Subject: Circuit board machines for our teaching workshops

Hello,

We run electronics workshops at a group of technical colleges. Students wait days for prototype boards, so we want a floor-standing machine that drills, engraves and routs circuit boards in the room. We would take about 100 a year. Our own technicians keep them running and we pay for every repair, so wearing parts should be standard items, changed with hand tools.

The work area is 400 x 350 mm, with 170 mm of vertical tool travel and 60 mm/s on every axis. The spindle should give 250 W at 60,000 rpm. A job uses up to ten cutters, changed and measured without a student's hand. Our cutters have 3.175 mm shanks, are 38 mm long and carry a 7.5 mm collar, 5 mm high, 16 mm above the tip. Holes should lie within 0.01 mm. Boards are often bowed, yet engraving depth must stay even. Board and fixture weigh up to 10 kg; our fixtures use size 8 T-nuts to DIN 508.

The machine may take 1.0 x 1.0 m of floor, 1.65 m of height and 400 kg. Students stand at it, so the work surface should be 750 to 950 mm up. Blanks of 400 x 350 mm and spare cutters should be stored inside.

Rooms are at 18 to 26 °C, with glass-fibre dust. We have 230 V single phase (allow 700 W), 6 bar air in 6 mm tube, and a PC with USB. We provide clear screens and dust extraction ourselves, so leave the work area open. If power or air fails, nothing may drop.

This is a middle-priced product: it must last, but colleges count their money. We assume you have the usual machine builder's works, with machining, fabrication, assembly and electronics, and suppliers for moulding, forging, castings of all kinds, extrusions, printing, springs, gears, rubber and coatings.

Regards,
Workshop equipment manager

## Design

**What the boards ask of the machine**

Cutting forces are small, so accuracy and crashes size the structure. There are three load cases:

- Normal travel at 60 mm/s with 10 kg on the table.
- A stalled motor driving the tool into the table or a slide into its stop.
- A room that warms by several degrees.

**What moves, and what stands still**

| Choice | Taken | Alternative and why it loses |
|---|---|---|
| Front-to-back motion | Table moves under a fixed bridge | A travelling bridge saves depth, but Y would carry about 97 kg of beam, columns and head (estimate), against 37 kg of table and load |
| Bed and bridge | Cast iron | Aluminium grows 0.035 mm more than a 600 mm steel rail in 5 K (11.5e-6 x 600 x 5) |
| Drive | 5 mm lead ball screw, stepper | A belt moving 40 mm a turn gives 0.025 mm per step at 1,600 steps a turn; the screw gives 0.003 mm |
| Z guides | Size 15 | Two size 20 blocks end to end and the travel need 2 x 77.5 + 170 = 325 mm; the head has 312 mm |

The 480 mm table travels 410 mm: 350 for work and 60 to reach the tool rack. It sweeps 890 mm of the 1,000 mm allowed. X travels 424 mm, because the length gauge stands 207 mm off centre. The beam's 692 mm opening holds the 170 mm carriage, this travel and 49 mm for each folded bellows.

**One drive train, three times**

All slides share a 16 x 5 screw, a NEMA 23 motor, a jaw coupling and a fixed bearing support, so technicians stock one kind of each. Only the Z screw differs: it is shorter and has no preload. At 60 mm/s the screw turns at 720 rpm. The motor then has 0.62 N m, so the slide gets 2π x 0.9 x 0.62 / 0.005 = 700 N. Its 1.9 N m holding torque gives about 2,100 N.

| Axis | Moving mass (estimate) | Needed at 2 m/s² | Available |
|---|---|---|---|
| X | 29 kg | 58 N | 700 N |
| Y | 37 kg with load | 74 N | 700 N |
| Z | 11 kg | 108 N weight + 22 N | 700 N |

The remainder covers speeding up the rotor and screw, wipers, bellows and cutting.

In a Z stall, 2,100 N acts about 239 mm in front of the X blocks' balls. With rails 120 mm apart, each block sees about 2.6 kN against its 17.8 kN rating. The Y blocks take more: with the tool 227 mm behind the saddle's middle and 212 mm to one side, one sees about 3.8 kN. The Z blocks, 62 mm apart along the slide, see about 2.1 kN against 11.4 kN. The ball screws are rated at 13.5 kN.

On X and Y, a 5 mm dowel under each stop takes the stall: 2,100 / 19.6 = 107 MPa in shear. The home switch, which sits in one of the two stops, therefore keeps its place.

The Z slide's weight puts 108 x 0.005 / 2π = 0.09 N m on its screw. A spring-applied 1 N m brake holds it when power fails.

**Changing cutters without hands**

The bought, water-cooled spindle has a spring-closed collet, so lost air leaves the cutter gripped. At 6 bar its 50 mm piston gives 1,180 N to open it. The valve is fed through the inverter's standstill contact, so the collet cannot open on a turning shaft.

Ten holders stand at 41.5 mm pitch behind the work area. With the collet on a cutter's collar, the spindle housing stays 12 mm above the tops of the neighbouring shanks. For bowed boards, a plug-in lead senses contact between tip and copper, and the controller maps the height.

**A table that may be cut into**

A 20 mm acrylic plate covers the aluminium table. At its lowest the tip reaches 4 mm into it, so no cut comes near the table. The plate is our own part, so a stock 2 mm backing board under each circuit board takes the cuts; the controller stops the tip 1 mm into it. Large washers spread the screws' load: 2 N m on M6 gives about 1,670 N over 220 mm², or 7.6 MPa. Six T-slots lie under the plate. It comes off for a fixture, while a separate strip, 56 mm wide, stays on under rack and gauge. A plate in one piece would take both off with it, and cutters could not be changed.

**Dust and leaning hands**

Bellows cover X and Z. A ribbed sheet covers the Y screw and guides and passes through the table's two bridges. The 29 mm slots beside it must stay open for the bridge legs. Dust that falls through lands in two gutters, kept from the guides by cast walls.

**Materials and processes at 100 a year**

| Pieces | Material | Process and what it asks |
|---|---|---|
| Bed, columns, beam | Cast iron | Sand cast: draft, rounded pockets, milling stock on seats; bed and beam stress-relieved |
| Cabinet frame | S235, 40 x 2 tube | Sawn and welded; square ends |
| Corner plates, chain bracket | S235, 12 and 4 mm | Laser; the bracket is folded |
| Runner bearers, way cover ribs | S235 flat bar, 5 and 6 mm | Sawn; the bearers are tapped |
| Panels, drawers, covers | DC01, 1.5 and 2 mm | Laser and folding, one louvred side punched; inside radius equal to thickness |
| Saddle, bridges, table, carriage, head plates, slide, drive brackets and stops, spindle clamp | 6061-T6 | Milled from plate; seats with 10 mm corners |
| Top plate, rack strip | Acrylic | Milled, underside faced to thickness |
| Tool rack | 6061-T6, anodised | Milled |
| Tool holders | Acetal | Turned, then slit |
| Handles | Stainless 304 | Bent rod |
| Electrics plate | 5052-H32 | Laser cut and tapped |
| Controller board | FR4 | Etched and assembled |

Guides, screws, supports, motors, spindle, bellows, drag chain, cooler, air set, drawer runners and electrical units are bought.

**Drawers, cables and hoses**

The upper drawer holds the electrics under a screwed steel lid. The lower one stores cutters and blanks: its box is about 592 x 537 mm inside. Drawer cables hang in service loops.

Leads for X rise through the left column. Those for the head, with the hoses, rise through the right column and follow a drag chain behind the beam. Spindle hoses arch freely from the head, which lets the slide travel.

**Building and repairing it**

1. Weld and coat the cabinet, then bolt on the bed.
2. Fit the Y drive, table and way cover.
3. Dowel the columns and set the beam on one dowel, its bolts loose.
4. Build X, swing it square to Y and tighten the beam. Build the head and Z, then fit covers and spindle.
5. Slide in the drawers and close the back.
6. Level the machine, map the screws and skim the top plate.

The spindle comes out once its three hoses and cable are off and four M6 screws are undone. The Y motor lifts out through a hatch. The cooler and air set are reached through a rear hatch with nothing wired to it.

**Check against the brief**

| Target | Verdict |
|---|---|
| 400 x 350 mm area, 170 mm vertical | Met: X 424, Y 410, Z 170 mm; 166 mm of Z lies above the plate |
| 60 mm/s, 10 kg load | Met by the force table; acceleration to be tested |
| 250 W at 60,000 rpm | Met by the bought spindle: 0.04 N m |
| Ten cutters, changed and measured | Met in reach, with the top plate on or off; reliability to be tested |
| Holes within 0.01 mm, 18 to 26 °C | Missed over the full range. In 2 K, 400 mm of the X screw grows 0.009 mm and 350 mm of the Y screw 0.008 mm, together 0.012 mm across the board, so a mapped lead alone misses even within 2 K of the mapping temperature. The controller must also correct the lead for the screws' temperature; which sensors read it, and where they sit, is to be worked out, and the result to be tested within 2 K and over the full 8 K |
| Even engraving depth | To be tested |
| Size 8 T-nuts | Met: with the top plate off, 423 mm of each slot lies open, and rack and gauge stay on their strip. The tip then stops 16 mm above the table, so a fixture must hold its board at least that high |
| 1.0 x 1.0 x 1.65 m | Met: 862 wide, about 918 deep before plugs with the table fully back, about 1,490 high over the hoses |
| 400 kg | Not shown yet: 350 kg is specified, but the parts' masses must be added up before release; the first machine is to be weighed |
| Work surface 750 to 950 mm | Met: 847 mm |
| Blanks and cutters inside | Met; the drawer opens 350 mm, so a 350 mm deep blank is tilted to take it out |
| 230 V; 6 bar air; USB | Met: 250 V mains inlet, 10 bar union for 6 mm tube, USB-B socket |
| 700 W | Met by sum; the draw is to be measured. The motor supply can give 350 W, but at 12 turns a second the three motors deliver at most 3 x 0.62 x 2π x 12 = 140 W and lose about 60 W as heat (estimate). With 50 W for the logic supply and 250 W for the spindle that is 500 W, or 500 / 0.85 = 588 W at 85% efficiency |
| Nothing drops | Met by brake and spring collet; power cuts to be tested |
| Standard wearing parts, hand tools | Met for guides, screws, motors and spindle, and for the backing board, which takes the cuts instead of the top plate; missed for the tool holders, which are our own part, though hand tools change them. May they stay our own spare part? |
| 100 a year | Processes suit it; capacity to be confirmed |
| Middle price | Not costed; parts and working hours must be priced before release |
| Must last, in glass-fibre dust | Open: how many hours a year will it run? The life of guides, screws and spindle is then to be worked out, and the covers tested in dust |

Trade-offs that stay open:

- There are no encoders, so lost steps show only at the next homing. Until then holes may be out of place; how often the controller must home and compare its count is to be worked out.
- Greasing Y means drawing the way cover out backwards, with about 0.8 m free behind the machine. Can the colleges clear that much beyond the 1.0 x 1.0 m? X and Z need a bellows unscrewed.

Hazards I do not accept:

- The stop cuts the inverter's supply, so the spindle coasts and can still cut a hand. The inverter must brake it before a delayed relay cuts that supply; the braking time is to be worked out.
- The open work area relies on the customer's screens. A locking switch on them must be wired into our stop circuit: it holds them shut until slides and spindle stand still, as a hand can outrun the braking, and lets nothing start while they are open. Its socket and circuit are to be worked out.

The model below has neither the delayed relay, nor the socket for the screens' switch, nor the sensors for the screws' temperature. All three hold up its release.

design.py (build123d, millimetres) builds the pieces and their assembly, and ends with product, the parts list, where each made piece names the folder of its shop programs. Its other words: bodies: what moves as one, the first standing still; joins: how the copies of a body hold; joints: a tree, each at 0 in the pose drawn; loops: pins that close a linkage; couples: gears, screws, belts and cables; followers: pushed along until they touch; springs: their two ends; cables: drawn only; order: each copy with the way it comes from, and how far; show: about six seconds of the product at work; slings: cloth or cord fast to two bodies; carries: the load of its use; yearly: how many are made in a year; spec: the ratings, loads, sizes and flows of such a product; drives: what moves each axis; tools: tool points with their payload; unit: two parts of one bought reducer or screw. Part 1 of 5:

FILE: design.py
"""Fixed-bridge PCB drilling and engraving machine with a ten-tool rack."""

import math
from collections import defaultdict, namedtuple
from functools import cache

from build123d import *


UP, DOWN = Vector(0, 0, 1), Vector(0, 0, -1)
RIGHT, LEFT = Vector(1, 0, 0), Vector(-1, 0, 0)
BACK, FRONT = Vector(0, 1, 0), Vector(0, -1, 0)

# ================================================================ sizes

# Metric screws: coarse pitch, clearance hole, counterbore, ISO 4762 head and key, ISO 7380 key
PITCH = {3: 0.5, 4: 0.7, 5: 0.8, 6: 1, 8: 1.25, 10: 1.5, 12: 1.75}
CLEAR = {3: 3.4, 4: 4.5, 5: 5.5, 6: 6.6, 8: 9, 10: 11, 12: 13.5}
COUNTERBORE = {3: 6.5, 4: 8, 5: 10, 6: 11, 8: 15, 10: 18}
CAP_HEAD = {3: (5.5, 2.5), 4: (7, 3), 5: (8.5, 4), 6: (10, 5), 8: (13, 6), 10: (16, 8), 12: (18, 10)}
BUTTON_KEY = {3: 2, 4: 2.5, 5: 3}
SHEET, HEAVY_SHEET = 1.5, 2  # each is bent at an inside radius of its thickness
LEAD_IN = 0.5  # chamfer at the mouth of each reamed or bored hole
EDGE_BREAK = 0.3  # milled pieces are chamfered, sheet is brushed in the flat or tumbled; the edges are drawn square
SEAT_R, SEAT_PLAY = 10, 0.05  # corners of milled seats, and the play of a piece that their walls locate
DRAFT, POCKET_DRAFT, CAST_R = 1, 1.5, 3
DOWEL, BIG_DOWEL, DOWEL_PRESS = 5, 8, 0.02
DOWEL_FLOAT, DOWEL_PLAY = 2, 0.02  # the room along and across the slot for the second dowel of a pair
PANEL_HOLE = 22.3  # IEC 60947-5-1 control hole
CLINCH_HOLE, STANDOFF_HOLE = 5.4, 7.1  # for self-clinching M4 nuts and standoffs
RIVET_NUT_D, RIVET_NUT_HEAD, RIVET_NUT_THREAD = 6, 1, (-3.2, -7.7)  # M4, as set in 2 mm
CLIP_BORE, MAINS_CLIP_BORE, CLIP_T, CLIP_W, CLIP_ARM = 6, 7, 1.2, 10, 11  # cable clips
CLIP_Z = CLIP_BORE / 2 + CLIP_T

# Cabinet
CAB_W, CAB_D, CAB_H = 700, 780, 630
FRAME_Z = 20  # the frame stands on levelling feet
TUBE, TUBE_WALL, TUBE_R = 40, 2, 4
CLEAR_W, CLEAR_D, CLEAR_H = CAB_W - 2 * TUBE, CAB_D - 2 * TUBE, CAB_H - 2 * TUBE
GUSSET, GUSSET_T, GUSSET_HOLE = 110, 12, 30  # corner plates for the feet and the bed bolts
PANEL_DEEP, WELD_GAP = 15, 0.05
FLOOR_LAP = 20
FOOT_ACCESS = 35  # a hole in the floor lets a socket down to each foot's lock nut
FLOOR_Z = FRAME_Z + TUBE + HEAVY_SHEET
FRONT_W, FRONT_H, FRONT_DEEP = 696, 278, 20
DRAWER_Z = {"upper drawer": 336, "lower drawer": 55}
AJAR = {"upper drawer": 20, "lower drawer": 0}
RUNNER_L, RUNNER_H, RUNNER_T, RUNNER_Y, RUNNER_Z, DRAWER_OPENS = 500, 45, 12.7, 15, 80, 350
BOX_W, BOX_D, BOX_H, BOX_Z = CLEAR_W - 2 * RUNNER_T, 540, 120, 20
BOX_BACK = BOX_D - FRONT_DEEP + HEAVY_SHEET
BOX_PORTS, BOX_PORT_Z = (-190, 0, 190), 105  # cable ports in the back wall
BOX_LID_Z, BOX_LID_PLAY, BOX_LID_LAP, BOX_LID_BACK_LAP = 186, 0.5, 22, 8  # a screwed lid shuts the electrics in; its free sides spring across the play
BOX_LID_W, BOX_LID_BACK = BOX_W + 2 * (BOX_LID_PLAY + SHEET), BOX_BACK + BOX_LID_PLAY + SHEET
BOX_VENT, BOX_VENT_PITCH, BOX_VENTS, BOX_VENT_Z = (70, 4), (82, 10), (5, 3), 160  # slots too narrow for a finger
BEARER_H, BEARER_T = 40, 5
HANDLE_X, HANDLE_SPAN, HANDLE_D, HANDLE_OUT, HANDLE_R, HANDLE_Z = 256, 120, 12, 31, 15, 135
CONTROL_Z, STOP_X, START_X, KEYPAD_X = 131, -105, -8, 86
KEYPAD_Z, KEYPAD_W, KEYPAD_H, KEYPAD_RIM = 137, 66, 92, 4
KEYPAD_FACE, KEYPAD_DEEP, CONTROL_DEEP, INLET_DEEP, SOCKET_DEEP = 4, 18, 42, 28, 20
FOOT_STUD, LUG_T, LUG_L, LOCK_WASHER_T = (18, 58), 0.8, 18, 0.5
COOLER_H, COOLER_PORTS, VALVE_PORTS = 150, [(70, 0), (100, 0)], [(8, -5), (-8, -5)]
PORT, GROMMET_EYE = 40, 7  # hole of a cable grommet, and of each of its eyes
BUNDLE = sorted([(0, 0)] + [(9 * math.cos(math.radians(a)), 9 * math.sin(math.radians(a))) for a in range(10, 360, 60)])  # its seven eyes
GLAND_Y, GLAND_Z, GLAND_LIP, RISER_X, RISER_Y = (595, 692), 616, 15, 235, 625  # the plate that holds the cables under the bed
LOOP_CLIP_X, LOOP_CLIP_Y = {"mains": -190, "panel": -100, "cooler": -40, "air": 150}, 665  # clips under it hold those that stay in the cabinet
FAN, FAN_PITCH, FAN_WIRE, FAN_AT = 120, 105, 1.6, (0, 150)  # rear panel, from its middle
INLET_AT, USB_AT, AIR_AT = (-250, 40), (-180, 40), (250, 40)
SERVICE_W, SERVICE_H, SERVICE_AT = 490, 244, (45, -138)  # a hatch with nothing wired to it opens on the cooler and the air set
COOLER_X, LEVEL_GLASS_X, AIR_Z = -60, -102, 123
INLET_CUT = (27.5, 47.5)  # IEC 60320 C14 inlet with switch and fuse

# Electrics on the upper drawer's mounting plate, from its middle
MOUNTING_W, MOUNTING_D, MOUNTING_T, MOUNTING_Y, STANDOFF = 560, 420, 5, 280, 10
BOARD_W, BOARD_D, BOARD_T, BOARD_PITCH = 160, 100, 1.6, (75, 90)
BOARD_PLUGS = {
    "X drive": (-59, 43), "Y drive": (-44, 43), "Z drive": (-29, 43), "inverter": (-14, 43),
    "brake": (12, 43), "valve": (24, 43), "pump": (36, 43), "fan": (48, 43), "supply": (60, 43),
    "X home": (-59, -43), "Y home": (-44, -43), "Z home": (-29, -43), "gauge": (-14, -43),
    "probe": (14, -43), "air": (29, -43), "stop": (44, -43), "flow": (59, -43), "spindle state": (68, -14), "USB": (-76, 0),
}
MOTOR_SUPPLY_SIZE, LOGIC_SUPPLY_SIZE = (215, 115), (99, 82)
STEP_DRIVE_SIZE, INVERTER_SIZE, FILTER_SIZE = (118, 75, 34), (150, 110, 70), (85, 50, 30)
TERMINAL_Z, DIN_TERMINAL_Z = 18, 48
DIN_L = 170  # EN 60715 rail, 35 x 7.5

# Bed and nose
BED_Z, BED_H = FRAME_Z + CAB_H, 115
DECK = BED_Z + BED_H
BED_FRONT, BED_BACK, BED_WALL, DECK_T = -32, 790, 11, 11
CHANNEL_W, CHANNEL_FRONT, CHANNEL_BACK = 350, 4, 778
TROUGH_W = 180  # between the ledges of the Y rails
WEIR_X, WEIR_TOP = (137, 143), -35  # a wall under each edge of the way cover parts the guides from a gutter that takes the dust
BED_BAYS = [(-14, 58), (82, 270), (279, 470), (490, 698), (722, CHANNEL_BACK)]  # between the ribs
BED_SPINE, BED_FLOOR = 18, 10  # floor under the screw and beside it
Y_PORT, Y_PORT_D = (68, 660), 26  # cable hole in the channel's floor
NOSE_FRONT, NOSE_SLOPE, NOSE_BACK, NOSE_SCREW_Y, NOSE_PITCH = -100, 62, -14, -22, 170
NOSE_PACKING = 1  # the nose slides on with this play; washers then pack it at the lower screws
NOSE_H = BED_H + NOSE_PACKING
SOLE_Y, SOLE_H, BED_STOCK = (TUBE + GUSSET_HOLE, CAB_D - TUBE - GUSSET_HOLE), 3, 4  # two soles, milled first, are the bed's datum
SOLES = [*[(584, 22, y) for y in SOLE_Y], (380, 14, NOSE_SCREW_Y)]  # length, width and place; the third takes the nose
WAY_W, WAY_FRONT, WAY_LIP = 292, -10, 10
WAY_RIB_L, WAY_RIB_W, WAY_RIB_T, WAY_RIB_PITCH = 760, 40, 6, 180  # with two ribs the cover bears a hand of 300 N at 60 MPa
LID_W, LID_FRONT = 378, 666  # the way cover widens over the motor, a finger's width behind the saddle's travel
HATCH_W, HATCH_Y, HATCH_LAP = 100, (618, 777), 16  # the Y motor comes out through a hatch

# One drive train serves all three slides. Its frame: x along the screw away from the motor,
# z toward the carriage, origin on the screw's shoulder
SCREW_D, LEAD, LONG_SCREW, SHORT_SCREW = 16, 5, 560, 245
CARRY, SUPPORT_Z, MOUNT_Z, STOCK = 21, -25, -31, 3
LANE_W, LANE_LUGS = 90, (-15, 5)  # two lugs are left standing in the lane to locate the fixed support
MOTOR_X, MOTOR_S, MOTOR_L, MOTOR_PITCH, MOTOR_PILOT = -76, 56.4, 76, 47.14, 38.1  # NEMA 23
MOUNT_T, MOUNT_W, MOUNT_FOOT_W, MOUNT_FOOT_H = 20, 60, 88, 16
COUPLING_X, COUPLING_D, HUB_L, SPIDER_L = -55, 25, 11, 8
FIXED_L, FLOATING_L, SUPPORT_W, SUPPORT_H, SUPPORT_PITCH, SPACER_L = 25, 20, 60, 35, 46, 5.5  # BK12 and BF12
BRACKET_L, BRACKET_W, BRACKET_LOW = 40, 74, -20
NUT_D, NUT_FLANGE_D, NUT_FLANGE_T, NUT_CIRCLE, NUT_ANGLES = 28, 48, 10, 38, (0, 45, 135, 180, 225, 315)  # DIN 69051 nut
NIPPLE_THREAD, NIPPLE_HEAD = 5.5, [(0, 0), (6, 0), (4.9, 1.4), (4.9, 2.8), (6.5, 3.8), (6.5, 4.9), (3.2, 7.5), (0, 7.5)]  # DIN 71412 grease nipple
STOP_T, STOP_W, STOP_NECK, STOP_SHOULDER, STOP_TOP, STOP_EYE, STOP_EYE_Z = 14, 84, 50, -5.5, 12, 32, -13
STOP_DOWEL_Y = -26  # a dowel under the buffer takes a stalling motor's thrust
JOURNAL_L, BEARING_W, BALL_D = 36, 8, 4.76
MOTOR_SOCKET, BRAKE_SOCKET = (8 - MOTOR_L, 34, 0), (-20, 33, 0)
GUARD_W, GUARD_L, GUARD_X, GUARD_TOP = 56, 30, -40.5, 15
BUFFER_L, BUMPER_T, OVERRUN = 15, 5, 1  # a stalling motor squeezes the bumper by 1.4
SWITCH_L, SWITCH_GAP, FLAG_H = 30, 3, 2.75  # the gap at the end of travel outlasts overrun and squeeze
SWITCH_OUT = BUFFER_L + OVERRUN - FLAG_H - SWITCH_GAP
Guide = namedtuple("Guide", "rail_w rail_h sink screw height gap block_w block_l steel_l pitch_x pitch_y nipple nipple_z")
GUIDE_20 = Guide(20, 17.5, 8.5, 5, 30, 4.6, 44, 77.5, 50.5, 36, 32, 6, 24)
GUIDE_15 = Guide(15, 15, 5.3, 4, 28, 4.3, 34, 61.4, 39.4, 26, 26, 4, 23)
RAIL_PITCH, LONG_RAIL, SHORT_RAIL = 60, 600, 308
X_GAUGE, Y_GAUGE, Z_GAUGE = 120, 220, 114  # between the rails
X_BASE, Y_BASE, Z_BASE = 84, 104, 62  # between the blocks of one rail

HEAD_X, X_TRAVEL = -115, 424  # 400 of work and 12 more each way, to reach the middle of the gauge
X_RANGE = (-X_TRAVEL / 2 - HEAD_X, X_TRAVEL / 2 - HEAD_X)
Y_RANGE = (-160, 250)  # 350 of work and 60 more to the rack
Z_RANGE = (-169, 1)
Y_SHOULDER, Y_SCREW_Z = 602, 713
X_SHOULDER, X_SCREW_Y = -294, 595
Z_SHOULDER, Z_SCREW_Y = 1229, 483

# Table
SADDLE_W, SADDLE_L, SADDLE_T, SADDLE_Y, REBATE = 340, 200, 18, 290, 2
EDGE_CLIP_X, EDGE_CLIP_Z = 152, 6  # a clip on the saddle's back edge keeps the leads off the weir and the way cover's lip
BRIDGE_T, BRIDGE_LEG, BRIDGE_CLEAR = 24, 20, 27
TABLE_W, TABLE_L, TABLE_T, TABLE_Y, TABLE_Z = 470, 480, 26, 305, 801
BRIDGE_Z = Y_SCREW_Z + CARRY + SADDLE_T - REBATE
BRIDGE_H = TABLE_Z - BRIDGE_Z
SLOTS, SLOT_PITCH, SLOT_NECK, SLOT_W, SLOT_H, SLOT_DEEP = 6, 75, 8, 16, 7, 13  # takes DIN 508 nuts of size 8
PLATE_T, WASHER_D, WASHER_T = 20, 18, 1.6  # ISO 7093 washers keep the acrylic under 8 MPa
PLATE_SPLIT = (183, 184)  # the plate ends here; the strip behind it keeps rack and gauge on when a fixture takes the plate's place
BACKING_T = 2  # a stock board under each circuit board takes the cuts
REGISTER_D, REGISTERS, REGISTER_PITCH, REGISTER_Y = 3, 13, 25, -25  # a board is pinned through its backing to two of these holes, either side up, and taped down
RACK_L, RACK_W, RACK_T, RACK_Y = 427, 30, 12, 515
PROBE_X, PROBE_L, PROBE_LEAD_X, PROBE_LEAD_D = 111, 10, 118, 3.5  # the probe's socket in the bar's back, and the hole for its lead
TAG_POCKET_X, TAG_POCKET_W, TAG_POCKET_DEEP = (107, 120), 12, 9.5  # under the bar, where the lead is soldered to the socket's tags
TAG_POCKET_Y = RACK_W / 2 - PROBE_L - TAG_POCKET_W / 2
TOOLS, FIRST_TOOL_X, TOOL_PITCH, GAUGE_X = 10, -198, 41.5, 207
HOLDER_X = [FIRST_TOOL_X + k * TOOL_PITCH for k in range(TOOLS)]
HOLDER_D, HOLDER_TIP, HOLDER_H, HOLDER_RIM = 18, 10.5, 22, 4
HOLDER_STUD, HOLDER_STUD_L, HOLDER_NECK, HOLDER_NECK_L = 8, 11.5, 6.2, 2.5
CUP_D, CUP_DEEP, WELL_D, WELL_DEEP, SLIT_W, SLIT_DEEP = 7.3, 4, 6, 20, 1, 19
CUP_LEAD, CUP_TAPER = 1.5, 2 * math.tan(math.radians(15))  # the cup's lead-in
SHANK, TOOL_L, COLLAR_D, COLLAR_H, COLLAR_Z = 3.175, 38, 7.5, 5, 16
TOOL_OUT = COLLAR_Z + COLLAR_H  # the depth collar seats on the collet's face

# Columns, from the middle of the foot
COLUMN_X, COLUMN_Y, COLUMN_W, COLUMN_H, COLUMN_SUNK = 307, 595, 82, 307, BED_STOCK
FOOT_L, FOOT_T, FOOT_PITCH, FOOT_LEDGE = 262, 29, (48, 230), 28
COLUMN_TOE, COLUMN_FRONT, COLUMN_BACK, COLUMN_ANKLE, COLUMN_KNEE = -95, -5, 93, 54, 234
CAPITAL_FRONT, CAPITAL_BACK, CAPITAL_T = -17, 100, 15
COLUMN_WALL, COLUMN_ROOF, DUCT_D, DUCT_Y = 12, 40, 32, 63  # cored for the cables

# Beam, from the middle of the X screw's axis
BEAM_L, BEAM_H, BEAM_BACK, BEAM_STOCK = 750, 190, 100, 4
BEAM_Z = DECK - COLUMN_SUNK + COLUMN_H + BEAM_H / 2
BEAM_TROUGH, BEAM_WEB, BEAM_TOP_T, BEAM_SOLE_T = 94, 42, 12, 18
BEAM_BAYS = [(5, 112), (122, 222), (232, 358)]  # each side of the middle
PIVOT_Y, BEAM_BOLT_HOLE = 26, 12  # the beam swings on one dowel until X is square to Y, and is then bolted
COVER_FRONT, COVER_LEFT, COVER_RIGHT, COVER_LIP = -35, -462, 400, 11
COVER_BACK = BEAM_BACK + 1 + SHEET
COVER_TOP = BEAM_H / 2 + SHEET
OPENING, STRIP_W = 346, 8  # half the bellows' opening, and the bright strip at each end
TRAY_W, TRAY_Z, HOOD_PORT_Z = 72, -90, -35  # the hood's back edge carries the drag chain
PLEAT_DEEP, CLOTH_T, X_PLEATS, Z_PLEATS = 12, 0.3, 22, 12
END_FRAME_W, END_FRAME_T, END_FRAME_EYE = 26, 3, 20
LINK, LINK_H, LINK_W, CHAIN_Y, CHAIN_X = 33, 24, 58, 736, -53
LINK_T, LINK_PIN, LINK_PLAY, LINK_FOOT = 3, 8, 0.3, LINK_H / 2 + 1
CHAIN_BRACKET_W, CHAIN_BRACKET_T = 60, 4
CHAIN_HEADINGS = [180] * 6 + [165, 135, 105, 75, 45, 15] + [0] * 2

# Head
CARRIAGE_W, CARRIAGE_H, CARRIAGE_T = 170, 168, 50
BLOCK_SHOULDER = 3  # the carriage and the slide each lie against the blocks of one rail
HEAD_W, HEAD_FRONT, HEAD_LOW, HEAD_TOP = 184, 415, 957, 1422
HEAD_BACK = X_SCREW_Y - CARRY - CARRIAGE_T
HEAD_DEEP = HEAD_BACK - HEAD_FRONT
BASE_W, BASE_L, END_PLATE_T, SIDE_LIP = HEAD_W - 2 * SHEET, 312, 18, 8.5
BASE_T = HEAD_BACK - Z_SCREW_Y + CARRY - GUIDE_15.height + STOCK
BASE_Z = HEAD_LOW + END_PLATE_T + BASE_L / 2
Z_TROUGH, SIDE_SCREW_PITCH, SIDE_SCREW_IN = 84, 83, 12
CAP_Z = BASE_Z + BASE_L / 2 + END_PLATE_T
CAP_H, CAP_DEEP, CAP_RIDGE, CAP_SLOPE, CAP_STEP = HEAD_TOP - CAP_Z, 183, 105, 20, 17
CAP_EAVES = CAP_H - (CAP_DEEP - CAP_RIDGE) * math.tan(math.radians(CAP_SLOPE))
CAP_PORT_Y, CAP_PORT_Z = 135, 53
LOUVRES, LOUVRE_PITCH, LOUVRE_L, LOUVRE_W, LOUVRE_H, LOUVRE_AT = 3, 17, 150, 10, 5, (95, 62)
SLIDE_Z, SLIDE_W, SLIDE_T, NUT_DROP = 1215, 158, 16, 34
SLIDE_LOW = BASE_Z - BASE_L / 2 + BUFFER_L + OVERRUN - SLIDE_Z - Z_RANGE[0]
SLIDE_TOP = BASE_Z + BASE_L / 2 - BUFFER_L - OVERRUN - SLIDE_Z - Z_RANGE[1]
Z_EYE = 45  # buffers and home switch, each side of the screw
SPACER_W, SPACER_H, SPACER_T, SPACER_Z = 165, 86, 46, 1207
CLAMP_W, CLAMP_H, CLAMP_FRONT, CLAMP_GAP, CLAMP_Z, CLAMP_PITCH = 124, 68, -47, 1, 1178, (102, 34)  # at its lowest the tool reaches 4 into the top plate
SPINDLE_Y, SPINDLE_D, SPINDLE_HEAD_D = 357, 75, 82
CLAMP_BACK = Z_SCREW_Y - CARRY - SLIDE_T - SPACER_T + REBATE - SPINDLE_Y
SNOUT_L, HOUSING_TOP, SPINDLE_L = 29, 179, 298  # up from the collet's face
WATER_PORTS, POWER_PORT, AIR_PORT, MANIFOLD_T = [(-51, -22), (-56, -4)], (-58, 20), (-6, 0), 10
FITTING_H, PLUG_H = 19, 37
SPINDLE_BEARINGS, STATOR_D, STATOR_Z, JACKET_R, STACK_Z = (35, 160), 50, (72, 140), 31, (175, 195)
PISTON_D, PISTON_H, PISTON_Z, RETURN_SEAT, PISTON_GAP, COLLET_L, COLLET_OPENS = 50, 15, 270, 245, 2, 24, 1.5

# ================================================================ places


def at(place, x=0, y=0, z=0):
    """A point of a placed piece."""
    return (place * Pos(x, y, z)).position


def aim(place, way):
    """A direction of a placed piece."""
    return at(place, *way) - at(place)


def facing(point, way):
    """The place at a point whose z axis looks along way."""
    return Plane(origin=point, z_dir=way).location


def frame(origin, x_dir, z_dir):
    return Plane(origin=origin, x_dir=x_dir, z_dir=z_dir).location


def grid(xs, ys, zs):
    return [(x, y, z) for x in xs for y in ys for z in zs]


def pair(span, middle=0):
    return (middle - span / 2, middle + span / 2)


def row(count, pitch, middle=0):
    return [middle + (k - (count - 1) / 2) * pitch for k in range(count)]


CORNERS = [Pos(sx * CLEAR_W / 2, CAB_D / 2 + sy * CLEAR_D / 2, 0) * Rot(0, 0, turn) for sx, sy, turn in ((-1, -1, 0), (1, -1, 90), (1, 1, 180), (-1, 1, 270))]
FOOT_PLATES = [corner * Pos(0, 0, FRAME_Z + GUSSET_T) for corner in CORNERS]
BED_PLATES = [corner * Pos(0, 0, BED_Z - GUSSET_T) for corner in CORNERS]
REAR_POSTS = [Pos(x, CAB_D - TUBE / 2, FRAME_Z + CAB_H / 2) for x in pair(CAB_W - TUBE)]
REAR_PANEL = Pos(0, CAB_D + RIVET_NUT_HEAD, FRAME_Z + CAB_H / 2)
SERVICE_HATCH = REAR_PANEL * Pos(SERVICE_AT[0], HEAVY_SHEET, SERVICE_AT[1])
GLAND_PLATE = Pos(0, 0, GLAND_Z)
LOOP_CLIPS = {name: GLAND_PLATE * frame((x, LOOP_CLIP_Y, 0), RIGHT, DOWN) for name, x in LOOP_CLIP_X.items()}
FLOOR = Pos(0, CAB_D / 2, FLOOR_Z)
DRAWERS = {name: Pos(0, -AJAR[name], z) for name, z in DRAWER_Z.items()}
UPPER = DRAWERS["upper drawer"]
STOP_SWITCH, START_BUTTON, KEYPAD = (UPPER * frame((x, -FRONT_DEEP, z), RIGHT, FRONT) for x, z in ((STOP_X, CONTROL_Z), (START_X, CONTROL_Z), (KEYPAD_X, KEYPAD_Z)))
INLET, USB_SOCKET, AIR_INLET = (REAR_PANEL * frame((x, HEAVY_SHEET, z), LEFT, BACK) for x, z in (INLET_AT, USB_AT, AIR_AT))
FAN_PLACE = REAR_PANEL * frame((FAN_AT[0], 0, FAN_AT[1]), RIGHT, FRONT)
COOLER, REGULATOR, VALVE = FLOOR * Pos(COOLER_X, 260, 0), FLOOR * Pos(AIR_AT[0], 230, 0), FLOOR * Pos(160, 230, 0)
MOUNTING = UPPER * Pos(0, MOUNTING_Y, BOX_Z + STANDOFF + MOUNTING_T)
MOTOR_SUPPLY, LOGIC_SUPPLY = MOUNTING * Pos(-160, 20, 0), MOUNTING * Pos(0, -155, 0)
FILTER, DIN_RAIL, INVERTER = MOUNTING * Pos(-215, 130, 0), MOUNTING * Pos(-175, -120, 0), MOUNTING * Pos(200, -5, 0)
BREAKER, CONTACTOR, TERMINALS = (DIN_RAIL * Pos(x, 0, 0) for x in (-48, -4, 46))
STEP_DRIVES = {name: MOUNTING * Pos(x, 135, 0) for name, x in zip("XYZ", row(3, 135, 50))}
BOARD = MOUNTING * Pos(165, -140, STANDOFF)

BED = Pos(0, 0, DECK)
WAY_RIBS = [BED * frame((x, (CHANNEL_FRONT + CHANNEL_BACK) / 2, 0), BACK, UP) for x in pair(WAY_RIB_PITCH)]
COLUMNS = [Pos(x, COLUMN_Y, DECK - COLUMN_SUNK) for x in pair(2 * COLUMN_X)]
BEAM = Pos(0, X_SCREW_Y, BEAM_Z)
SADDLE = Pos(0, SADDLE_Y, Y_SCREW_Z + CARRY)
BRIDGES = [Pos(0, y, BRIDGE_Z) * Rot(0, 0, turn) for y, turn in zip(pair(SADDLE_L - BRIDGE_T, SADDLE_Y), (0, 180))]
TABLE = Pos(0, TABLE_Y, TABLE_Z)
TOP_PLATE = TABLE * Pos(0, 0, TABLE_T)
RACK = Pos(0, RACK_Y, TABLE_Z + TABLE_T + PLATE_T)
HOLDERS = [RACK * Pos(x, 0, RACK_T) for x in HOLDER_X]
GAUGE = RACK * Pos(GAUGE_X, 0, 0)
BED_CLIP = frame((Y_PORT[0], Y_PORT[1] - 70, Y_SCREW_Z + SUPPORT_Z + STOCK), RIGHT, UP)  # four clips hold the table's leads
SADDLE_CLIP = SADDLE * frame((Y_PORT[0], SADDLE_L / 2 - 15, 0), LEFT, DOWN)
EDGE_CLIP = SADDLE * frame((EDGE_CLIP_X, SADDLE_L / 2, EDGE_CLIP_Z + CLIP_ARM), DOWN, BACK)
TABLE_CLIP = TABLE * frame(((WAY_W + CHANNEL_W) / 4, TABLE_L / 2 - 50, 0), LEFT, DOWN)
BELLOWS_BRACKETS = [BEAM * Rot(0, turn, 0) * Pos(OPENING, 0, 0) for turn in (180, 0)]
CARRIAGE = Pos(HEAD_X, X_SCREW_Y - CARRY, BEAM_Z)
BASE = Pos(HEAD_X, HEAD_BACK, BASE_Z)
MOTOR_PLATE = Pos(HEAD_X, HEAD_FRONT, BASE_Z + BASE_L / 2)
BOTTOM_PLATE = Pos(HEAD_X, HEAD_FRONT, HEAD_LOW)
HEAD_SIDES = {side: Pos(HEAD_X + side * BASE_W / 2, HEAD_FRONT, BASE_Z) for side in (-1, 1)}
CAP = Pos(HEAD_X, HEAD_FRONT, CAP_Z)
CAP_SIDES = {side: CAP * Pos(side * BASE_W / 2, 0, 0) for side in (-1, 1)}
SLIDE = Pos(HEAD_X, Z_SCREW_Y - CARRY, SLIDE_Z)
SPINDLE_PLATE = SLIDE * Pos(0, -SLIDE_T, SPACER_Z - SLIDE_Z)
CLAMP = Pos(HEAD_X, SPINDLE_Y, CLAMP_Z)
SPINDLE = CLAMP * Pos(0, 0, CLAMP_H / 2 - HOUSING_TOP)

# A slide: its drive frame, where its rails, carriage and nut lie along the screw, and the bodies that it joins
Slide = namedtuple("Slide", "name place guide gauge base rail_x carriage_x nut_x travel on moves")
X_AXIS = Slide("X", frame((X_SHOULDER, X_SCREW_Y, BEAM_Z), RIGHT, FRONT), GUIDE_20, X_GAUGE, X_BASE,
               -X_SHOULDER, HEAD_X - X_SHOULDER, HEAD_X - X_SHOULDER, X_TRAVEL, "frame", "head")
Y_AXIS = Slide("Y", frame((0, Y_SHOULDER, Y_SCREW_Z), FRONT, UP), GUIDE_20, Y_GAUGE, Y_BASE,
               Y_SHOULDER - SADDLE_Y - sum(Y_RANGE) / 2, Y_SHOULDER - SADDLE_Y, Y_SHOULDER - SADDLE_Y, Y_RANGE[1] - Y_RANGE[0], "frame", "table")
Z_AXIS = Slide("Z", frame((HEAD_X, Z_SCREW_Y, Z_SHOULDER), DOWN, FRONT), GUIDE_15, Z_GAUGE, Z_BASE,
               Z_SHOULDER - BASE_Z, Z_SHOULDER - SLIDE_Z, Z_SHOULDER - SLIDE_Z + NUT_DROP, Z_RANGE[1] - Z_RANGE[0], "head", "slide")


def rails(axis):
    return [axis.place * Pos(axis.rail_x, y, CARRY - axis.guide.height) for y in pair(axis.gauge)]


def blocks(axis):
    """The four guide blocks, each with its grease nipple outward."""
    ends = zip(pair(axis.base, axis.carriage_x), (180, 0))
    return [axis.place * Pos(x, y, CARRY - axis.guide.height) * Rot(0, 0, turn) for x, turn in ends for y in pair(axis.gauge)]


def nut_place(axis):
    return axis.place * Pos(axis.nut_x, 0, 0)


def stop_blocks(axis):
    reach = axis.travel / 2 + BRACKET_L / 2 + BUFFER_L + OVERRUN
    return [axis.place * Pos(axis.rail_x, 0, 0) * Rot(0, 0, turn) * Pos(-reach, 0, 0) for turn in (0, 180)]


def motor_place(axis):
    return axis.place * Pos(MOTOR_X, 0, 0)


# A bellows: x from the carriage to the fixed end, y from its front into the machine
Bellows = namedtuple("Bellows", "axis place length width pleats eyes")
X_CLOTH_Y, Z_CLOTH_Y = X_SCREW_Y + COVER_FRONT + 2, HEAD_FRONT + 3
BELLOWS = {
    "Left bellows": Bellows(X_AXIS, frame((HEAD_X - CARRIAGE_W / 2, X_CLOTH_Y, BEAM_Z), LEFT, DOWN), OPENING + HEAD_X - CARRIAGE_W / 2, CARRIAGE_H, X_PLEATS, 120),
    "Right bellows": Bellows(X_AXIS, frame((HEAD_X + CARRIAGE_W / 2, X_CLOTH_Y, BEAM_Z), RIGHT, UP), OPENING - HEAD_X - CARRIAGE_W / 2, CARRIAGE_H, X_PLEATS, 120),
    "Upper bellows": Bellows(Z_AXIS, frame((HEAD_X, Z_CLOTH_Y, SPACER_Z + SPACER_H / 2), UP, LEFT), BASE_Z + BASE_L / 2 - SPACER_Z - SPACER_H / 2, SPACER_W, Z_PLEATS, 146),
    "Lower bellows": Bellows(Z_AXIS, frame((HEAD_X, Z_CLOTH_Y, SPACER_Z - SPACER_H / 2), DOWN, RIGHT), SPACER_Z - SPACER_H / 2 - BASE_Z + BASE_L / 2, SPACER_W, Z_PLEATS, 146),
}
X_BELLOWS, Z_BELLOWS = ([b for b in BELLOWS.values() if b.axis is axis] for axis in (X_AXIS, Z_AXIS))

# The drag chain, link by link from its fixed end
CHAIN = [Pos(CHAIN_X + LINK, CHAIN_Y, BEAM_Z + TRAY_Z + LINK_FOOT) * Rot(0, 180, 0)]
for heading in CHAIN_HEADINGS + [0]:
    CHAIN.append(Pos(at(CHAIN[-1], LINK)) * Rot(0, -heading, 0))
CHAIN_BRIDGE = BEAM_Z + COVER_TOP + 10 - CAP_Z
CHAIN_BRACKET = Pos(at(CHAIN[-1], LINK + 6).X, HEAD_BACK, CAP_Z)

# ================================================================ holes and seats

# A set of like holes: points lie on the face that is entered, way is that face's normal
Holes = namedtuple("Holes", "kind size d depth way points through head sink pitch slotted", defaults=(True, 0, 0, 0, False))


def drilled(d, depth, way, points):
    return Holes("drill", 0, d, depth, way, points)


def clearance(m, depth, way, points, sink=0):
    return Holes("drill", m, CLEAR[m], depth, way, points, head=COUNTERBORE[m] if sink else 0, sink=sink)


def tapped(m, depth, way, points, through=False, pitch=0):
    return Holes("tap", m, m, depth, way, points, through, pitch=pitch or PITCH[m])


def reamed(d, depth, way, points, through=False):
    return Holes("ream", d, d, depth, way, points, through)


def hole_and_slot(d, depth, way, points):
    """For two dowels: a reamed hole locates the piece, and a slot that points at the hole keeps it from turning."""
    return reamed(d, depth, way, points)._replace(slotted=True)


def seen_from(host, holes, places, along):
    """Way and points of the holes of placed pieces in the host's coordinates, shifted along their axes."""
    places = [host.inverse() * place for place in places]
    points = [at(place, *(Vector(p) + holes.way * along)) for place in places for p in holes.points]
    return Vector(*(round(v) for v in aim(places[0], holes.way))), [tuple(round(v, 9) for v in p) for p in points]


def threads_for(host, holes, places, depth, through=False):
    """The host's tapped holes under the clearance holes of the pieces that it carries."""
    return tapped(holes.size, depth, *seen_from(host, holes, places, -holes.depth), through)


def dowels_for(host, holes, places, depth):
    """The host's press-fit holes opposite the blind dowel holes of the pieces that it carries."""
    way, points = seen_from(host, holes, places, 0)
    return reamed(holes.d - DOWEL_PRESS, depth, -way, points)


def clearance_for(host, holes, places, depth, sink=0):
    """The host's clearance holes over the tapped holes of the pieces that it is screwed to."""
    return clearance(holes.size, depth, *seen_from(host, holes, places, depth), sink)


def clinched_for(host, holes, places, depth):
    """The host sheet's holes for clinch nuts under the clearance holes of the pieces that it carries."""
    return drilled(CLINCH_HOLE, depth, *seen_from(host, holes, places, -holes.depth))


def rail_holes(guide, length):
    return clearance(guide.screw, guide.rail_h, UP, grid(row(length // RAIL_PITCH, RAIL_PITCH), [0], [guide.rail_h]), guide.sink)


def block_holes(guide):
    return tapped(guide.screw, guide.screw + 1, UP, grid(pair(guide.pitch_x), pair(guide.pitch_y), [guide.height]))


def grease_hole(guide):
    return tapped(guide.nipple, guide.nipple + 1.5, RIGHT, [(guide.block_l / 2, 0, guide.nipple_z)])


def moving_frame_holes(bellows):
    return clearance(3, END_FRAME_T, RIGHT, grid([END_FRAME_T], [PLEAT_DEEP - END_FRAME_EYE], pair(bellows.eyes)))


def fixed_frame_holes(bellows):
    return tapped(3, END_FRAME_T, RIGHT, grid([0], [END_FRAME_EYE], pair(bellows.eyes)), True)


def fixed_end(bellows):
    return bellows.place * Pos(bellows.length, 0, 0)


# Bought units
FIXED_HOLES = clearance(6, SUPPORT_H, UP, grid(pair(13, -FIXED_L / 2), pair(SUPPORT_PITCH), [SUPPORT_Z + SUPPORT_H]), 1.5)
FLOATING_HOLES = clearance(6, SUPPORT_H, UP, grid([FLOATING_L / 2], pair(SUPPORT_PITCH), [SUPPORT_Z + SUPPORT_H]), 1.5)
NUT_HOLES = clearance(5, NUT_FLANGE_T, LEFT, [tuple(at(Rot(a, 0, 0), -BRACKET_L / 2 - NUT_FLANGE_T, NUT_CIRCLE / 2)) for a in NUT_ANGLES])
NUT_NIPPLE = Rot(sum(NUT_ANGLES[2:4]) / 2, 0, 0) * frame((-(BRACKET_L + NUT_FLANGE_T) / 2, NUT_FLANGE_D / 2, 0), LEFT, BACK)
NUT_GREASE_HOLE = tapped(6, 7.5, aim(NUT_NIPPLE, UP), [tuple(at(NUT_NIPPLE))])
MOTOR_HOLES = clearance(5, 5, LEFT, grid([-5], pair(MOTOR_PITCH), pair(MOTOR_PITCH)))
BRAKE_HOLES = clearance(3, 30, LEFT, [tuple(at(Rot(a, 0, 0), -30, 24)) for a in (90, 210, 330)])
MOTOR_THREADS = threads_for(Pos(), BRAKE_HOLES, [Pos(-MOTOR_L, 0, 0)], 7)
HUB_HOLE = clearance(3, 12, BACK, [(SPIDER_L / 2 + HUB_L / 2, 12.5, 8.5)], 8.5)
HUB_THREAD = tapped(3, 11, BACK, [(SPIDER_L / 2 + HUB_L / 2, -0.5, 8.5)], True)
RUNNER_HOLES = clearance(4, 1.2, UP, grid((-37, -261, -453), [0], [1.2]))
INNER_RUNNER_HOLES = clearance(4, 1.2, DOWN, grid((-60, -240, -430), [0], [RUNNER_T - 1.2]))
MOTOR_SUPPLY_THREADS = tapped(4, 4, DOWN, grid(pair(150), pair(50), [0]))  # screws may go no more than 3 into either supply
LOGIC_SUPPLY_THREADS = tapped(3, 4, DOWN, grid(pair(55), [0], [0]))
STEP_DRIVE_HOLES = clearance(4, 3, UP, grid(pair(112), [0], [3]))
INVERTER_HOLES = clearance(4, 3, UP, grid(pair(138), [0], [3]))
FILTER_HOLES = clearance(4, 1, UP, grid(pair(75), [0], [1]))
DIN_HOLES = clearance(4, 1, UP, grid(pair(DIN_L - 16), [0], [1]))
BOARD_HOLES = drilled(3.2, BOARD_T, UP, grid(row(3, BOARD_PITCH[0]), pair(BOARD_PITCH[1]), [BOARD_T]))
COOLER_HOLES = clearance(4, 2, UP, grid(pair(264), pair(130), [2]))
REGULATOR_HOLES = clearance(4, 2, UP, grid([-42], pair(28), [2]))
VALVE_HOLES = clearance(4, 18, UP, grid(pair(35), [9], [18]))
INLET_HOLES = clearance(3, 3, UP, grid(pair(40), [0], [3]))
FAN_HOLES = clearance(4, 25, UP, grid(pair(FAN_PITCH), pair(FAN_PITCH), [25]))
GAUGE_HOLES = clearance(4, 6, UP, grid([0], pair(34), [6]))
CLIP_HOLE = clearance(4, 2 * CLIP_T, UP, [(CLIP_ARM, 0, 2 * CLIP_T)])
LUG_HOLE = clearance(4, LUG_T, UP, [(0, 0, LUG_T)])
CHAIN_THREADS = tapped(4, 5, UP, grid([LINK / 2], pair(26), [LINK_FOOT]), True)
SPINDLE_PORTS = [tapped(5, 5, UP, [(*p, HOUSING_TOP + MANIFOLD_T) for p in WATER_PORTS]), tapped(5, 8, UP, [(*AIR_PORT, SPINDLE_L)], True)]

# Cabinet but for the handles and controls
HANDLE_THREADS = tapped(5, 10, BACK, grid([0], [0], pair(HANDLE_SPAN)))
HANDLES = [Pos(x, -FRONT_DEEP, HANDLE_Z) for x in pair(2 * HANDLE_X)]
RUNNERS = [frame((side * CLEAR_W / 2, RUNNER_Y, RUNNER_Z), FRONT, LEFT * side) for side in (-1, 1)]
BEARER = frame((-CLEAR_W / 2, CAB_D / 2, RUNNER_Z), FRONT, RIGHT)
VENT = {"vent": drilled(4, TUBE_WALL, BACK, [(0, TUBE / 2, 0)])}
BEARER_HOLES = {"runner": threads_for(BEARER, RUNNER_HOLES, RUNNERS[:1], BEARER_T, True)}
FOOT_PLATE_HOLES = {"foot": tapped(12, GUSSET_T, UP, [(GUSSET_HOLE, GUSSET_HOLE, GUSSET_T)], True)}
BED_PLATE_HOLES = {"bolt": clearance(12, GUSSET_T, DOWN, [(GUSSET_HOLE, GUSSET_HOLE, 0)])}
SERVICE_HATCH_HOLES = {"screw": clearance(4, SHEET, BACK, grid(pair(SERVICE_W + HATCH_LAP), [SHEET], pair(SERVICE_H - 60)))}
REAR_PANEL_HOLES = {
    "hatch": clinched_for(REAR_PANEL, SERVICE_HATCH_HOLES["screw"], [SERVICE_HATCH], HEAVY_SHEET),
    "post": clearance(4, HEAVY_SHEET, BACK, grid(pair(CAB_W - TUBE), [HEAVY_SHEET], row(3, 250))),
    "fan": clearance(4, HEAVY_SHEET, BACK, grid(pair(FAN_PITCH, FAN_AT[0]), [HEAVY_SHEET], pair(FAN_PITCH, FAN_AT[1]))),
    "socket": drilled(PANEL_HOLE, HEAVY_SHEET, BACK, [(x, HEAVY_SHEET, z) for x, z in (USB_AT, AIR_AT)]),
    "inlet": clearance(3, HEAVY_SHEET, *seen_from(REAR_PANEL, INLET_HOLES, [INLET], -INLET_HOLES.depth)),
    "earth": drilled(CLINCH_HOLE, HEAVY_SHEET, FRONT, [(INLET_AT[0] + 110, 0, INLET_AT[1] - 16)]),
}
REAR_POST_HOLES = {"panel": drilled(RIVET_NUT_D, TUBE_WALL, BACK, [(0, TUBE / 2, z) for x, y, z in REAR_PANEL_HOLES["post"].points if x > 0])}
FLOOR_HOLES = {
    "cooler": clinched_for(FLOOR, COOLER_HOLES, [COOLER], HEAVY_SHEET),
    "regulator": clinched_for(FLOOR, REGULATOR_HOLES, [REGULATOR], HEAVY_SHEET),
    "valve": clinched_for(FLOOR, VALVE_HOLES, [VALVE], HEAVY_SHEET),
}
FLOOR_DRAINS = drilled(10, HEAVY_SHEET, UP, grid(pair(2 * AIR_AT[0]), (230, 290), [0]))  # beside the filler and under the regulator's bowl
FLOOR_ACCESS = drilled(FOOT_ACCESS, HEAVY_SHEET, UP, grid(pair(CLEAR_W - 2 * GUSSET_HOLE), pair(CLEAR_D - 2 * GUSSET_HOLE), [0]))
GLAND_PLATE_HOLES = {
    "port": drilled(PORT, SHEET, UP, [*grid(pair(2 * RISER_X), [RISER_Y], [SHEET]), (*Y_PORT, SHEET)]),
    "main earth": drilled(CLINCH_HOLE, SHEET, DOWN, [(-275, Y_PORT[1], 0)]),
    "bed earth": drilled(CLINCH_HOLE, SHEET, DOWN, [(-150, Y_PORT[1], 0)]),
    "clip": clinched_for(GLAND_PLATE, CLIP_HOLE, LOOP_CLIPS.values(), SHEET),
}
FRONT_HOLES = {"handle": clearance_for(Pos(), HANDLE_THREADS, HANDLES, HEAVY_SHEET)}
CONTROL_HOLES = {"control": drilled(PANEL_HOLE, HEAVY_SHEET, FRONT, grid((STOP_X, START_X), [-FRONT_DEEP], [CONTROL_Z]))}
MOUNTING_HOLES = {
    "standoff": clearance(4, MOUNTING_T, UP, grid(pair(MOUNTING_W - 20), pair(MOUNTING_D - 20), [0])),
    "motor supply": clearance_for(MOUNTING, MOTOR_SUPPLY_THREADS, [MOTOR_SUPPLY], MOUNTING_T),
    "logic supply": clearance_for(MOUNTING, LOGIC_SUPPLY_THREADS, [LOGIC_SUPPLY], MOUNTING_T),
    "drive": threads_for(MOUNTING, STEP_DRIVE_HOLES, STEP_DRIVES.values(), MOUNTING_T, True),
    "inverter": threads_for(MOUNTING, INVERTER_HOLES, [INVERTER], MOUNTING_T, True),
    "filter": threads_for(MOUNTING, FILTER_HOLES, [FILTER], MOUNTING_T, True),
    "rail": threads_for(MOUNTING, DIN_HOLES, [DIN_RAIL], MOUNTING_T, True),
    "board": tapped(3, MOUNTING_T, *seen_from(MOUNTING, BOARD_HOLES, [BOARD], -BOARD_T - STANDOFF), True),
}
SIDES = (("left", -1), ("right", 1))
BOX_LID_HOLES = {
    **{name: clearance(4, SHEET, RIGHT * side, grid([side * BOX_LID_W / 2], (30, 290), [BOX_Z + BOX_H - BOX_LID_LAP / 2])) for name, side in SIDES},
    "earth": drilled(CLINCH_HOLE, SHEET, FRONT, [(-262, BOX_LID_BACK - SHEET, BOX_VENT_Z)]),
}
BOX_HOLES = {
    **{f"{name} lid": clinched_for(Pos(side * BOX_LID_PLAY, 0, 0), BOX_LID_HOLES[name], [Pos()], SHEET) for name, side in SIDES},
    "left nut": clinched_for(Pos(), INNER_RUNNER_HOLES, RUNNERS[:1], SHEET),
    "right nut": clinched_for(Pos(), INNER_RUNNER_HOLES, RUNNERS[1:], SHEET),
    "earth": drilled(CLINCH_HOLE, SHEET, UP, [(-275, BOX_BACK - 16, BOX_Z + SHEET)]),
    "handle": drilled(12, SHEET, BACK, grid(pair(2 * HANDLE_X), [BOX_BACK - BOX_D + SHEET], [HANDLE_Z - HANDLE_SPAN / 2])),
    "standoff": drilled(STANDOFF_HOLE, SHEET, DOWN, [(x, y + MOUNTING_Y, BOX_Z) for x, y, z in MOUNTING_HOLES["standoff"].points]),
    "port": drilled(PORT, SHEET, BACK, grid(BOX_PORTS, [BOX_BACK], [BOX_PORT_Z])),
}

# Drive train
BRACKET_HOLES = {
    "nut bore": reamed(NUT_D, BRACKET_L, LEFT, [(-BRACKET_L / 2, 0, 0)], True),
    "nut": threads_for(Pos(), NUT_HOLES, [Pos()], 12),
    "flag": tapped(5, 10, LEFT, [(-BRACKET_L / 2, STOP_EYE, STOP_EYE_Z)]),
    "carriage": tapped(5, 11, UP, grid(pair(24), pair(52), [CARRY])),
}
MOUNT_HOLES = {
    "pilot": reamed(MOTOR_PILOT + 0.1, MOUNT_T, LEFT, [(0, 0, 0)], True),
    "motor": threads_for(Pos(), MOTOR_HOLES, [Pos()], MOUNT_T, True),
    "foot": clearance(6, MOUNT_FOOT_H, UP, grid([MOUNT_T / 2], pair(MOUNT_FOOT_W - 12), [MOUNT_Z + MOUNT_FOOT_H])),
}
STOP_HOLES = {
    "buffer": tapped(4, STOP_T, RIGHT, [(0, -STOP_EYE, STOP_EYE_Z)], True),
    "switch": tapped(8, STOP_T, RIGHT, [(0, STOP_EYE, STOP_EYE_Z)], True, pitch=1),
    "foot": clearance(5, STOP_TOP - SUPPORT_Z, UP, grid([-STOP_T / 2], pair(35), [STOP_TOP]), 6),
    "dowel": reamed(DOWEL - DOWEL_PRESS, 9, DOWN, [(-STOP_T / 2, STOP_DOWEL_Y, SUPPORT_Z)]),
}
GUARD_HOLES = {"foot": clearance(4, SHEET, UP, grid([GUARD_X + 5], pair(GUARD_W + 19), [SUPPORT_Z + SHEET]))}


def drive_holes(host, axis, floor):
    """The holes for a long slide's rails, supports, stops, guard and motor mount, in a casting whose floor is so thick."""
    lane = floor - STOCK
    inward, stop_dowels = seen_from(host, STOP_HOLES["dowel"], stop_blocks(axis), 0)
    return {
        "rail": threads_for(host, rail_holes(GUIDE_20, LONG_RAIL), rails(axis), 13),
        "fixed support": threads_for(host, FIXED_HOLES, [axis.place], lane, True),
        "floating support": threads_for(host, FLOATING_HOLES, [axis.place * Pos(LONG_SCREW, 0, 0)], lane, True),
        "stop": threads_for(host, STOP_HOLES["foot"], stop_blocks(axis), lane, True),
        "stop dowel": reamed(DOWEL, 9, -inward, stop_dowels),
        "guard": threads_for(host, GUARD_HOLES["foot"], [axis.place], 8),
        "motor mount": threads_for(host, MOUNT_HOLES["foot"], [motor_place(axis)], lane + MOUNT_Z - SUPPORT_Z, axis is Y_AXIS),
    }


# Bridge and covers
X_SEAT = GUIDE_20.height - CARRY
BELLOWS_BRACKET_HOLES = {
    "foot": clearance(4, SHEET, FRONT, grid([15], [X_SEAT - SHEET], pair(X_GAUGE))),
    "bellows": clearance_for(BELLOWS_BRACKETS[1], fixed_frame_holes(X_BELLOWS[1]), [fixed_end(X_BELLOWS[1])], SHEET),
}
HOOD_HOLES = {
    "top": clearance(4, SHEET, UP, grid(row(3, 250), (24, 80), [COVER_TOP])),
    "chain": clearance_for(BEAM, CHAIN_THREADS, CHAIN[:1], SHEET),
    "port": drilled(PORT, SHEET, BACK, [(COLUMN_X, COVER_BACK, HOOD_PORT_Z)]),
}
SILL_HOLES = {"sole": clearance(4, SHEET, DOWN, grid(row(3, 200), [24], [-COVER_TOP]))}
END_COVER_HOLES = {
    side: {name: clearance(4, SHEET, way, grid([side * (BEAM_L / 2 - 10)], (24, 80), [way.Z * COVER_TOP])) for name, way in (("top", UP), ("sole", DOWN))}
    for side in (-1, 1)
}
BEAM_BOLTS = grid([*pair(52, -COLUMN_X), *pair(52, COLUMN_X)], (56, 82), [BEAM_H / 2])
BEAM_HOLES = {
    **drive_holes(BEAM, X_AXIS, BEAM_WEB + SUPPORT_Z + STOCK),
    "bellows bracket": threads_for(BEAM, BELLOWS_BRACKET_HOLES["foot"], BELLOWS_BRACKETS, 9),
    "column bolt": clearance(10, BEAM_H, UP, BEAM_BOLTS, BEAM_H - BEAM_SOLE_T + 2)._replace(d=BEAM_BOLT_HOLE),  # driven through the top wall
    "dowel": reamed(BIG_DOWEL, 12, DOWN, [(-COLUMN_X, PIVOT_Y, -BEAM_H / 2)]),
    "duct": drilled(DUCT_D, BEAM_SOLE_T + 2, DOWN, grid(pair(2 * COLUMN_X), [DUCT_Y], [-BEAM_H / 2])),
    "hood": threads_for(BEAM, HOOD_HOLES["top"], [BEAM], 8),
    "sill": threads_for(BEAM, SILL_HOLES["sole"], [BEAM], 8),
    **{f"{end} cover {name}": threads_for(BEAM, holes, [BEAM], 8) for side, end in ((-1, "motor"), (1, "end")) for name, holes in END_COVER_HOLES[side].items()},
}

COLUMN_HOLES = {
    "foot bolt": clearance(10, FOOT_T, UP, grid(pair(FOOT_PITCH[0]), pair(FOOT_PITCH[1]), [FOOT_T])),
    "foot dowel": hole_and_slot(BIG_DOWEL, 12, DOWN, grid([0], pair(FOOT_PITCH[1]), [0])),
    "beam bolt": tapped(10, 23, UP, [(x - COLUMN_X, y, COLUMN_H) for x, y, z in BEAM_BOLTS if x > 0]),
    "beam dowel": reamed(BIG_DOWEL - DOWEL_PRESS, 14, UP, [(0, PIVOT_Y, COLUMN_H)]),  # only the left column's is used
}

# Bed
NOSE_HOLES = {
    "top": clearance(5, SHEET, UP, grid(row(3, NOSE_PITCH), [NOSE_SCREW_Y], [SHEET])),
    "under": clearance(5, SHEET, DOWN, grid(row(3, NOSE_PITCH), [NOSE_SCREW_Y], [-NOSE_H - SHEET])),
}
HATCH_HOLES = {"screw": clearance(4, SHEET, UP, grid(pair(HATCH_W + HATCH_LAP), (660, 760), [HEAVY_SHEET + SHEET]))}
WAY_HOLES = {
    "end": clearance(4, HEAVY_SHEET, UP, grid(pair(200), [WAY_FRONT + 7], [HEAVY_SHEET]) + grid(pair(LID_W - 14), [710], [HEAVY_SHEET])),
    "hatch": clinched_for(BED, HATCH_HOLES["screw"], [BED], HEAVY_SHEET),
}
Y_FLOOR = Y_SCREW_Z + SUPPORT_Z + STOCK - DECK
Y_SEAT = Y_SCREW_Z + CARRY - GUIDE_20.height - DECK
GUTTER_X = (WEIR_X[1] + CHANNEL_W / 2) / 2
BED_HOLES = {
    **drive_holes(BED, Y_AXIS, BED_SPINE),
    "fixture": drilled(CLEAR[6], BED_FLOOR, UP, grid(pair(2 * Y_PORT[0]), (120, 560), [Y_FLOOR])),  # for milling; plugs then keep dust off the electrics
    "sole fixture": drilled(CLEAR[6], BED_H + Y_FLOOR, UP, grid([*pair(2 * Y_PORT[0]), *pair(2 * GUTTER_X)], SOLE_Y, [Y_FLOOR])),  # likewise
    "datum": reamed(BIG_DOWEL, 12, DOWN, [(x, y, -BED_H) for x, y in zip(pair(440), SOLE_Y)]),  # for the fixture's pins
    "cable": drilled(Y_PORT_D, BED_FLOOR, UP, [(*Y_PORT, Y_FLOOR)]),
    "clip": threads_for(BED, CLIP_HOLE, [BED_CLIP], BED_FLOOR, True),
    "way cover": threads_for(BED, WAY_HOLES["end"], [BED], 8),
    "nose": threads_for(BED, NOSE_HOLES["top"], [BED], 10),
    "column bolt": threads_for(BED, COLUMN_HOLES["foot bolt"], COLUMNS, 25),
    "column dowel": dowels_for(BED, COLUMN_HOLES["foot dowel"], COLUMNS, 14),
    "duct": drilled(DUCT_D, DECK_T - COLUMN_SUNK, UP, grid(pair(2 * COLUMN_X), [COLUMN_Y + DUCT_Y], [-COLUMN_SUNK])),
    "nose under": tapped(5, 10, DOWN, [(x, y, -BED_H) for x, y, z in NOSE_HOLES["under"].points]),
    "cabinet": threads_for(BED, BED_PLATE_HOLES["bolt"], BED_PLATES, 24),
    "earth": tapped(4, 8, DOWN, [(-110, 710, -BED_H)]),
}

# Table
BRIDGE_HOLES = {
    "bolt": clearance(8, BRIDGE_H, UP, grid(pair(SADDLE_W - BRIDGE_LEG), [0], [BRIDGE_H])),
    "dowel": reamed(DOWEL - DOWEL_PRESS, 9, UP, [(SLOT_PITCH, 0, BRIDGE_H)]),
}
SADDLE_HOLES = {
    "block": clearance_for(SADDLE, block_holes(GUIDE_20), blocks(Y_AXIS), SADDLE_T, 7),
    "nut bracket": clearance_for(SADDLE, BRACKET_HOLES["carriage"], [nut_place(Y_AXIS)], SADDLE_T, 7),
    "bridge": threads_for(SADDLE, BRIDGE_HOLES["bolt"], BRIDGES, SADDLE_T - REBATE, True),
    "clip": threads_for(SADDLE, CLIP_HOLE, [SADDLE_CLIP], 8),
    "edge clip": threads_for(SADDLE, CLIP_HOLE, [EDGE_CLIP], 8),
}
RACK_HOLES = {
    "holder": tapped(HOLDER_STUD, RACK_T, UP, grid(HOLDER_X, [0], [RACK_T]), True),
    "screw": clearance(5, RACK_T, UP, grid((-138, 153), [0], [RACK_T]), 6),
    "dowel": reamed(DOWEL, RACK_T, UP, grid((-220, 70), [0], [RACK_T]), True),
    "probe socket": tapped(6, PROBE_L, BACK, [(PROBE_X, RACK_W / 2, RACK_T / 2)], True),
    "probe lead": drilled(PROBE_LEAD_D, PROBE_L, BACK, [(PROBE_LEAD_X, RACK_W / 2, RACK_T / 2)]),
}
TOP_PLATE_HOLES = {
    # The screws stand 20 in from the edges, to leave a wall round their large washers
    "screw": clearance(6, PLATE_T, UP, grid((-215, -75, 75, 215), (-220, PLATE_SPLIT[0] - 20), [PLATE_T]), 9 + WASHER_T)._replace(head=WASHER_D + 1),
    "register": reamed(REGISTER_D, 8, UP, grid([0], row(REGISTERS, REGISTER_PITCH, REGISTER_Y), [PLATE_T])),
}
RACK_STRIP_HOLES = {  # the strip shares the top plate's place; the screws of rack and gauge hold it down
    "rack": clearance(5, PLATE_T, *seen_from(TOP_PLATE, RACK_HOLES["screw"], [RACK], -RACK_T)),
    "dowel": clearance(DOWEL, PLATE_T, *seen_from(TOP_PLATE, RACK_HOLES["dowel"], [RACK], -RACK_T)),
    "gauge": clearance(4, PLATE_T, *seen_from(TOP_PLATE, GAUGE_HOLES, [GAUGE], -GAUGE_HOLES.depth)),
}
TABLE_HOLES = {
    "bolt": clearance_for(TABLE, BRIDGE_HOLES["bolt"], BRIDGES, TABLE_T, 10),
    "plate": threads_for(TABLE, TOP_PLATE_HOLES["screw"], [TOP_PLATE], 16),
    "rack": threads_for(TABLE, RACK_STRIP_HOLES["rack"], [TOP_PLATE], 11),
    "gauge": threads_for(TABLE, RACK_STRIP_HOLES["gauge"], [TOP_PLATE], 11),
    "rack dowel": reamed(DOWEL - DOWEL_PRESS, 9, *seen_from(TABLE, RACK_STRIP_HOLES["dowel"], [TOP_PLATE], -PLATE_T)),
    "bridge dowel": reamed(DOWEL, 9, DOWN, seen_from(TABLE, BRIDGE_HOLES["dowel"], BRIDGES, 0)[1]),
    "clip": threads_for(TABLE, CLIP_HOLE, [TABLE_CLIP], 8),
}

# Head
HEAD_SIDE_HOLES = {
    side: {
        "base": clearance(4, SHEET, RIGHT * side, grid([side * SHEET], [HEAD_DEEP - SIDE_SCREW_IN], row(3, SIDE_SCREW_PITCH))),
        "plate": clearance(4, SHEET, RIGHT * side, [(side * SHEET, SIDE_SCREW_IN, -BASE_L / 2 - END_PLATE_T / 2)]),
    }
    for side in (-1, 1)
}
CAP_SIDE_HOLES = {side: {"plate": clearance(4, SHEET, RIGHT * side, grid([side * SHEET], (SIDE_SCREW_IN, HEAD_DEEP - SIDE_SCREW_IN), [-END_PLATE_T / 2]))} for side in (-1, 1)}
CAP_SIDE_HOLES[-1]["port"] = drilled(PORT, SHEET, LEFT, [(-SHEET, CAP_PORT_Y, CAP_PORT_Z)])
CAP_HOLES = {"port": drilled(PORT, SHEET, BACK, [(0, CAP_DEEP, CAP_PORT_Z)])}
CHAIN_BRACKET_HOLES = {
    "head": clearance(4, CHAIN_BRACKET_T, BACK, grid(pair(30), [CHAIN_BRACKET_T], [-END_PLATE_T / 2])),
    "chain": clearance_for(CHAIN_BRACKET, CHAIN_THREADS, CHAIN[-1:], CHAIN_BRACKET_T),
}
Z_EYE_Y = Z_SCREW_Y - CARRY - SLIDE_T / 2 - HEAD_FRONT
END_SCREWS = (-70, -50, 50, 70)
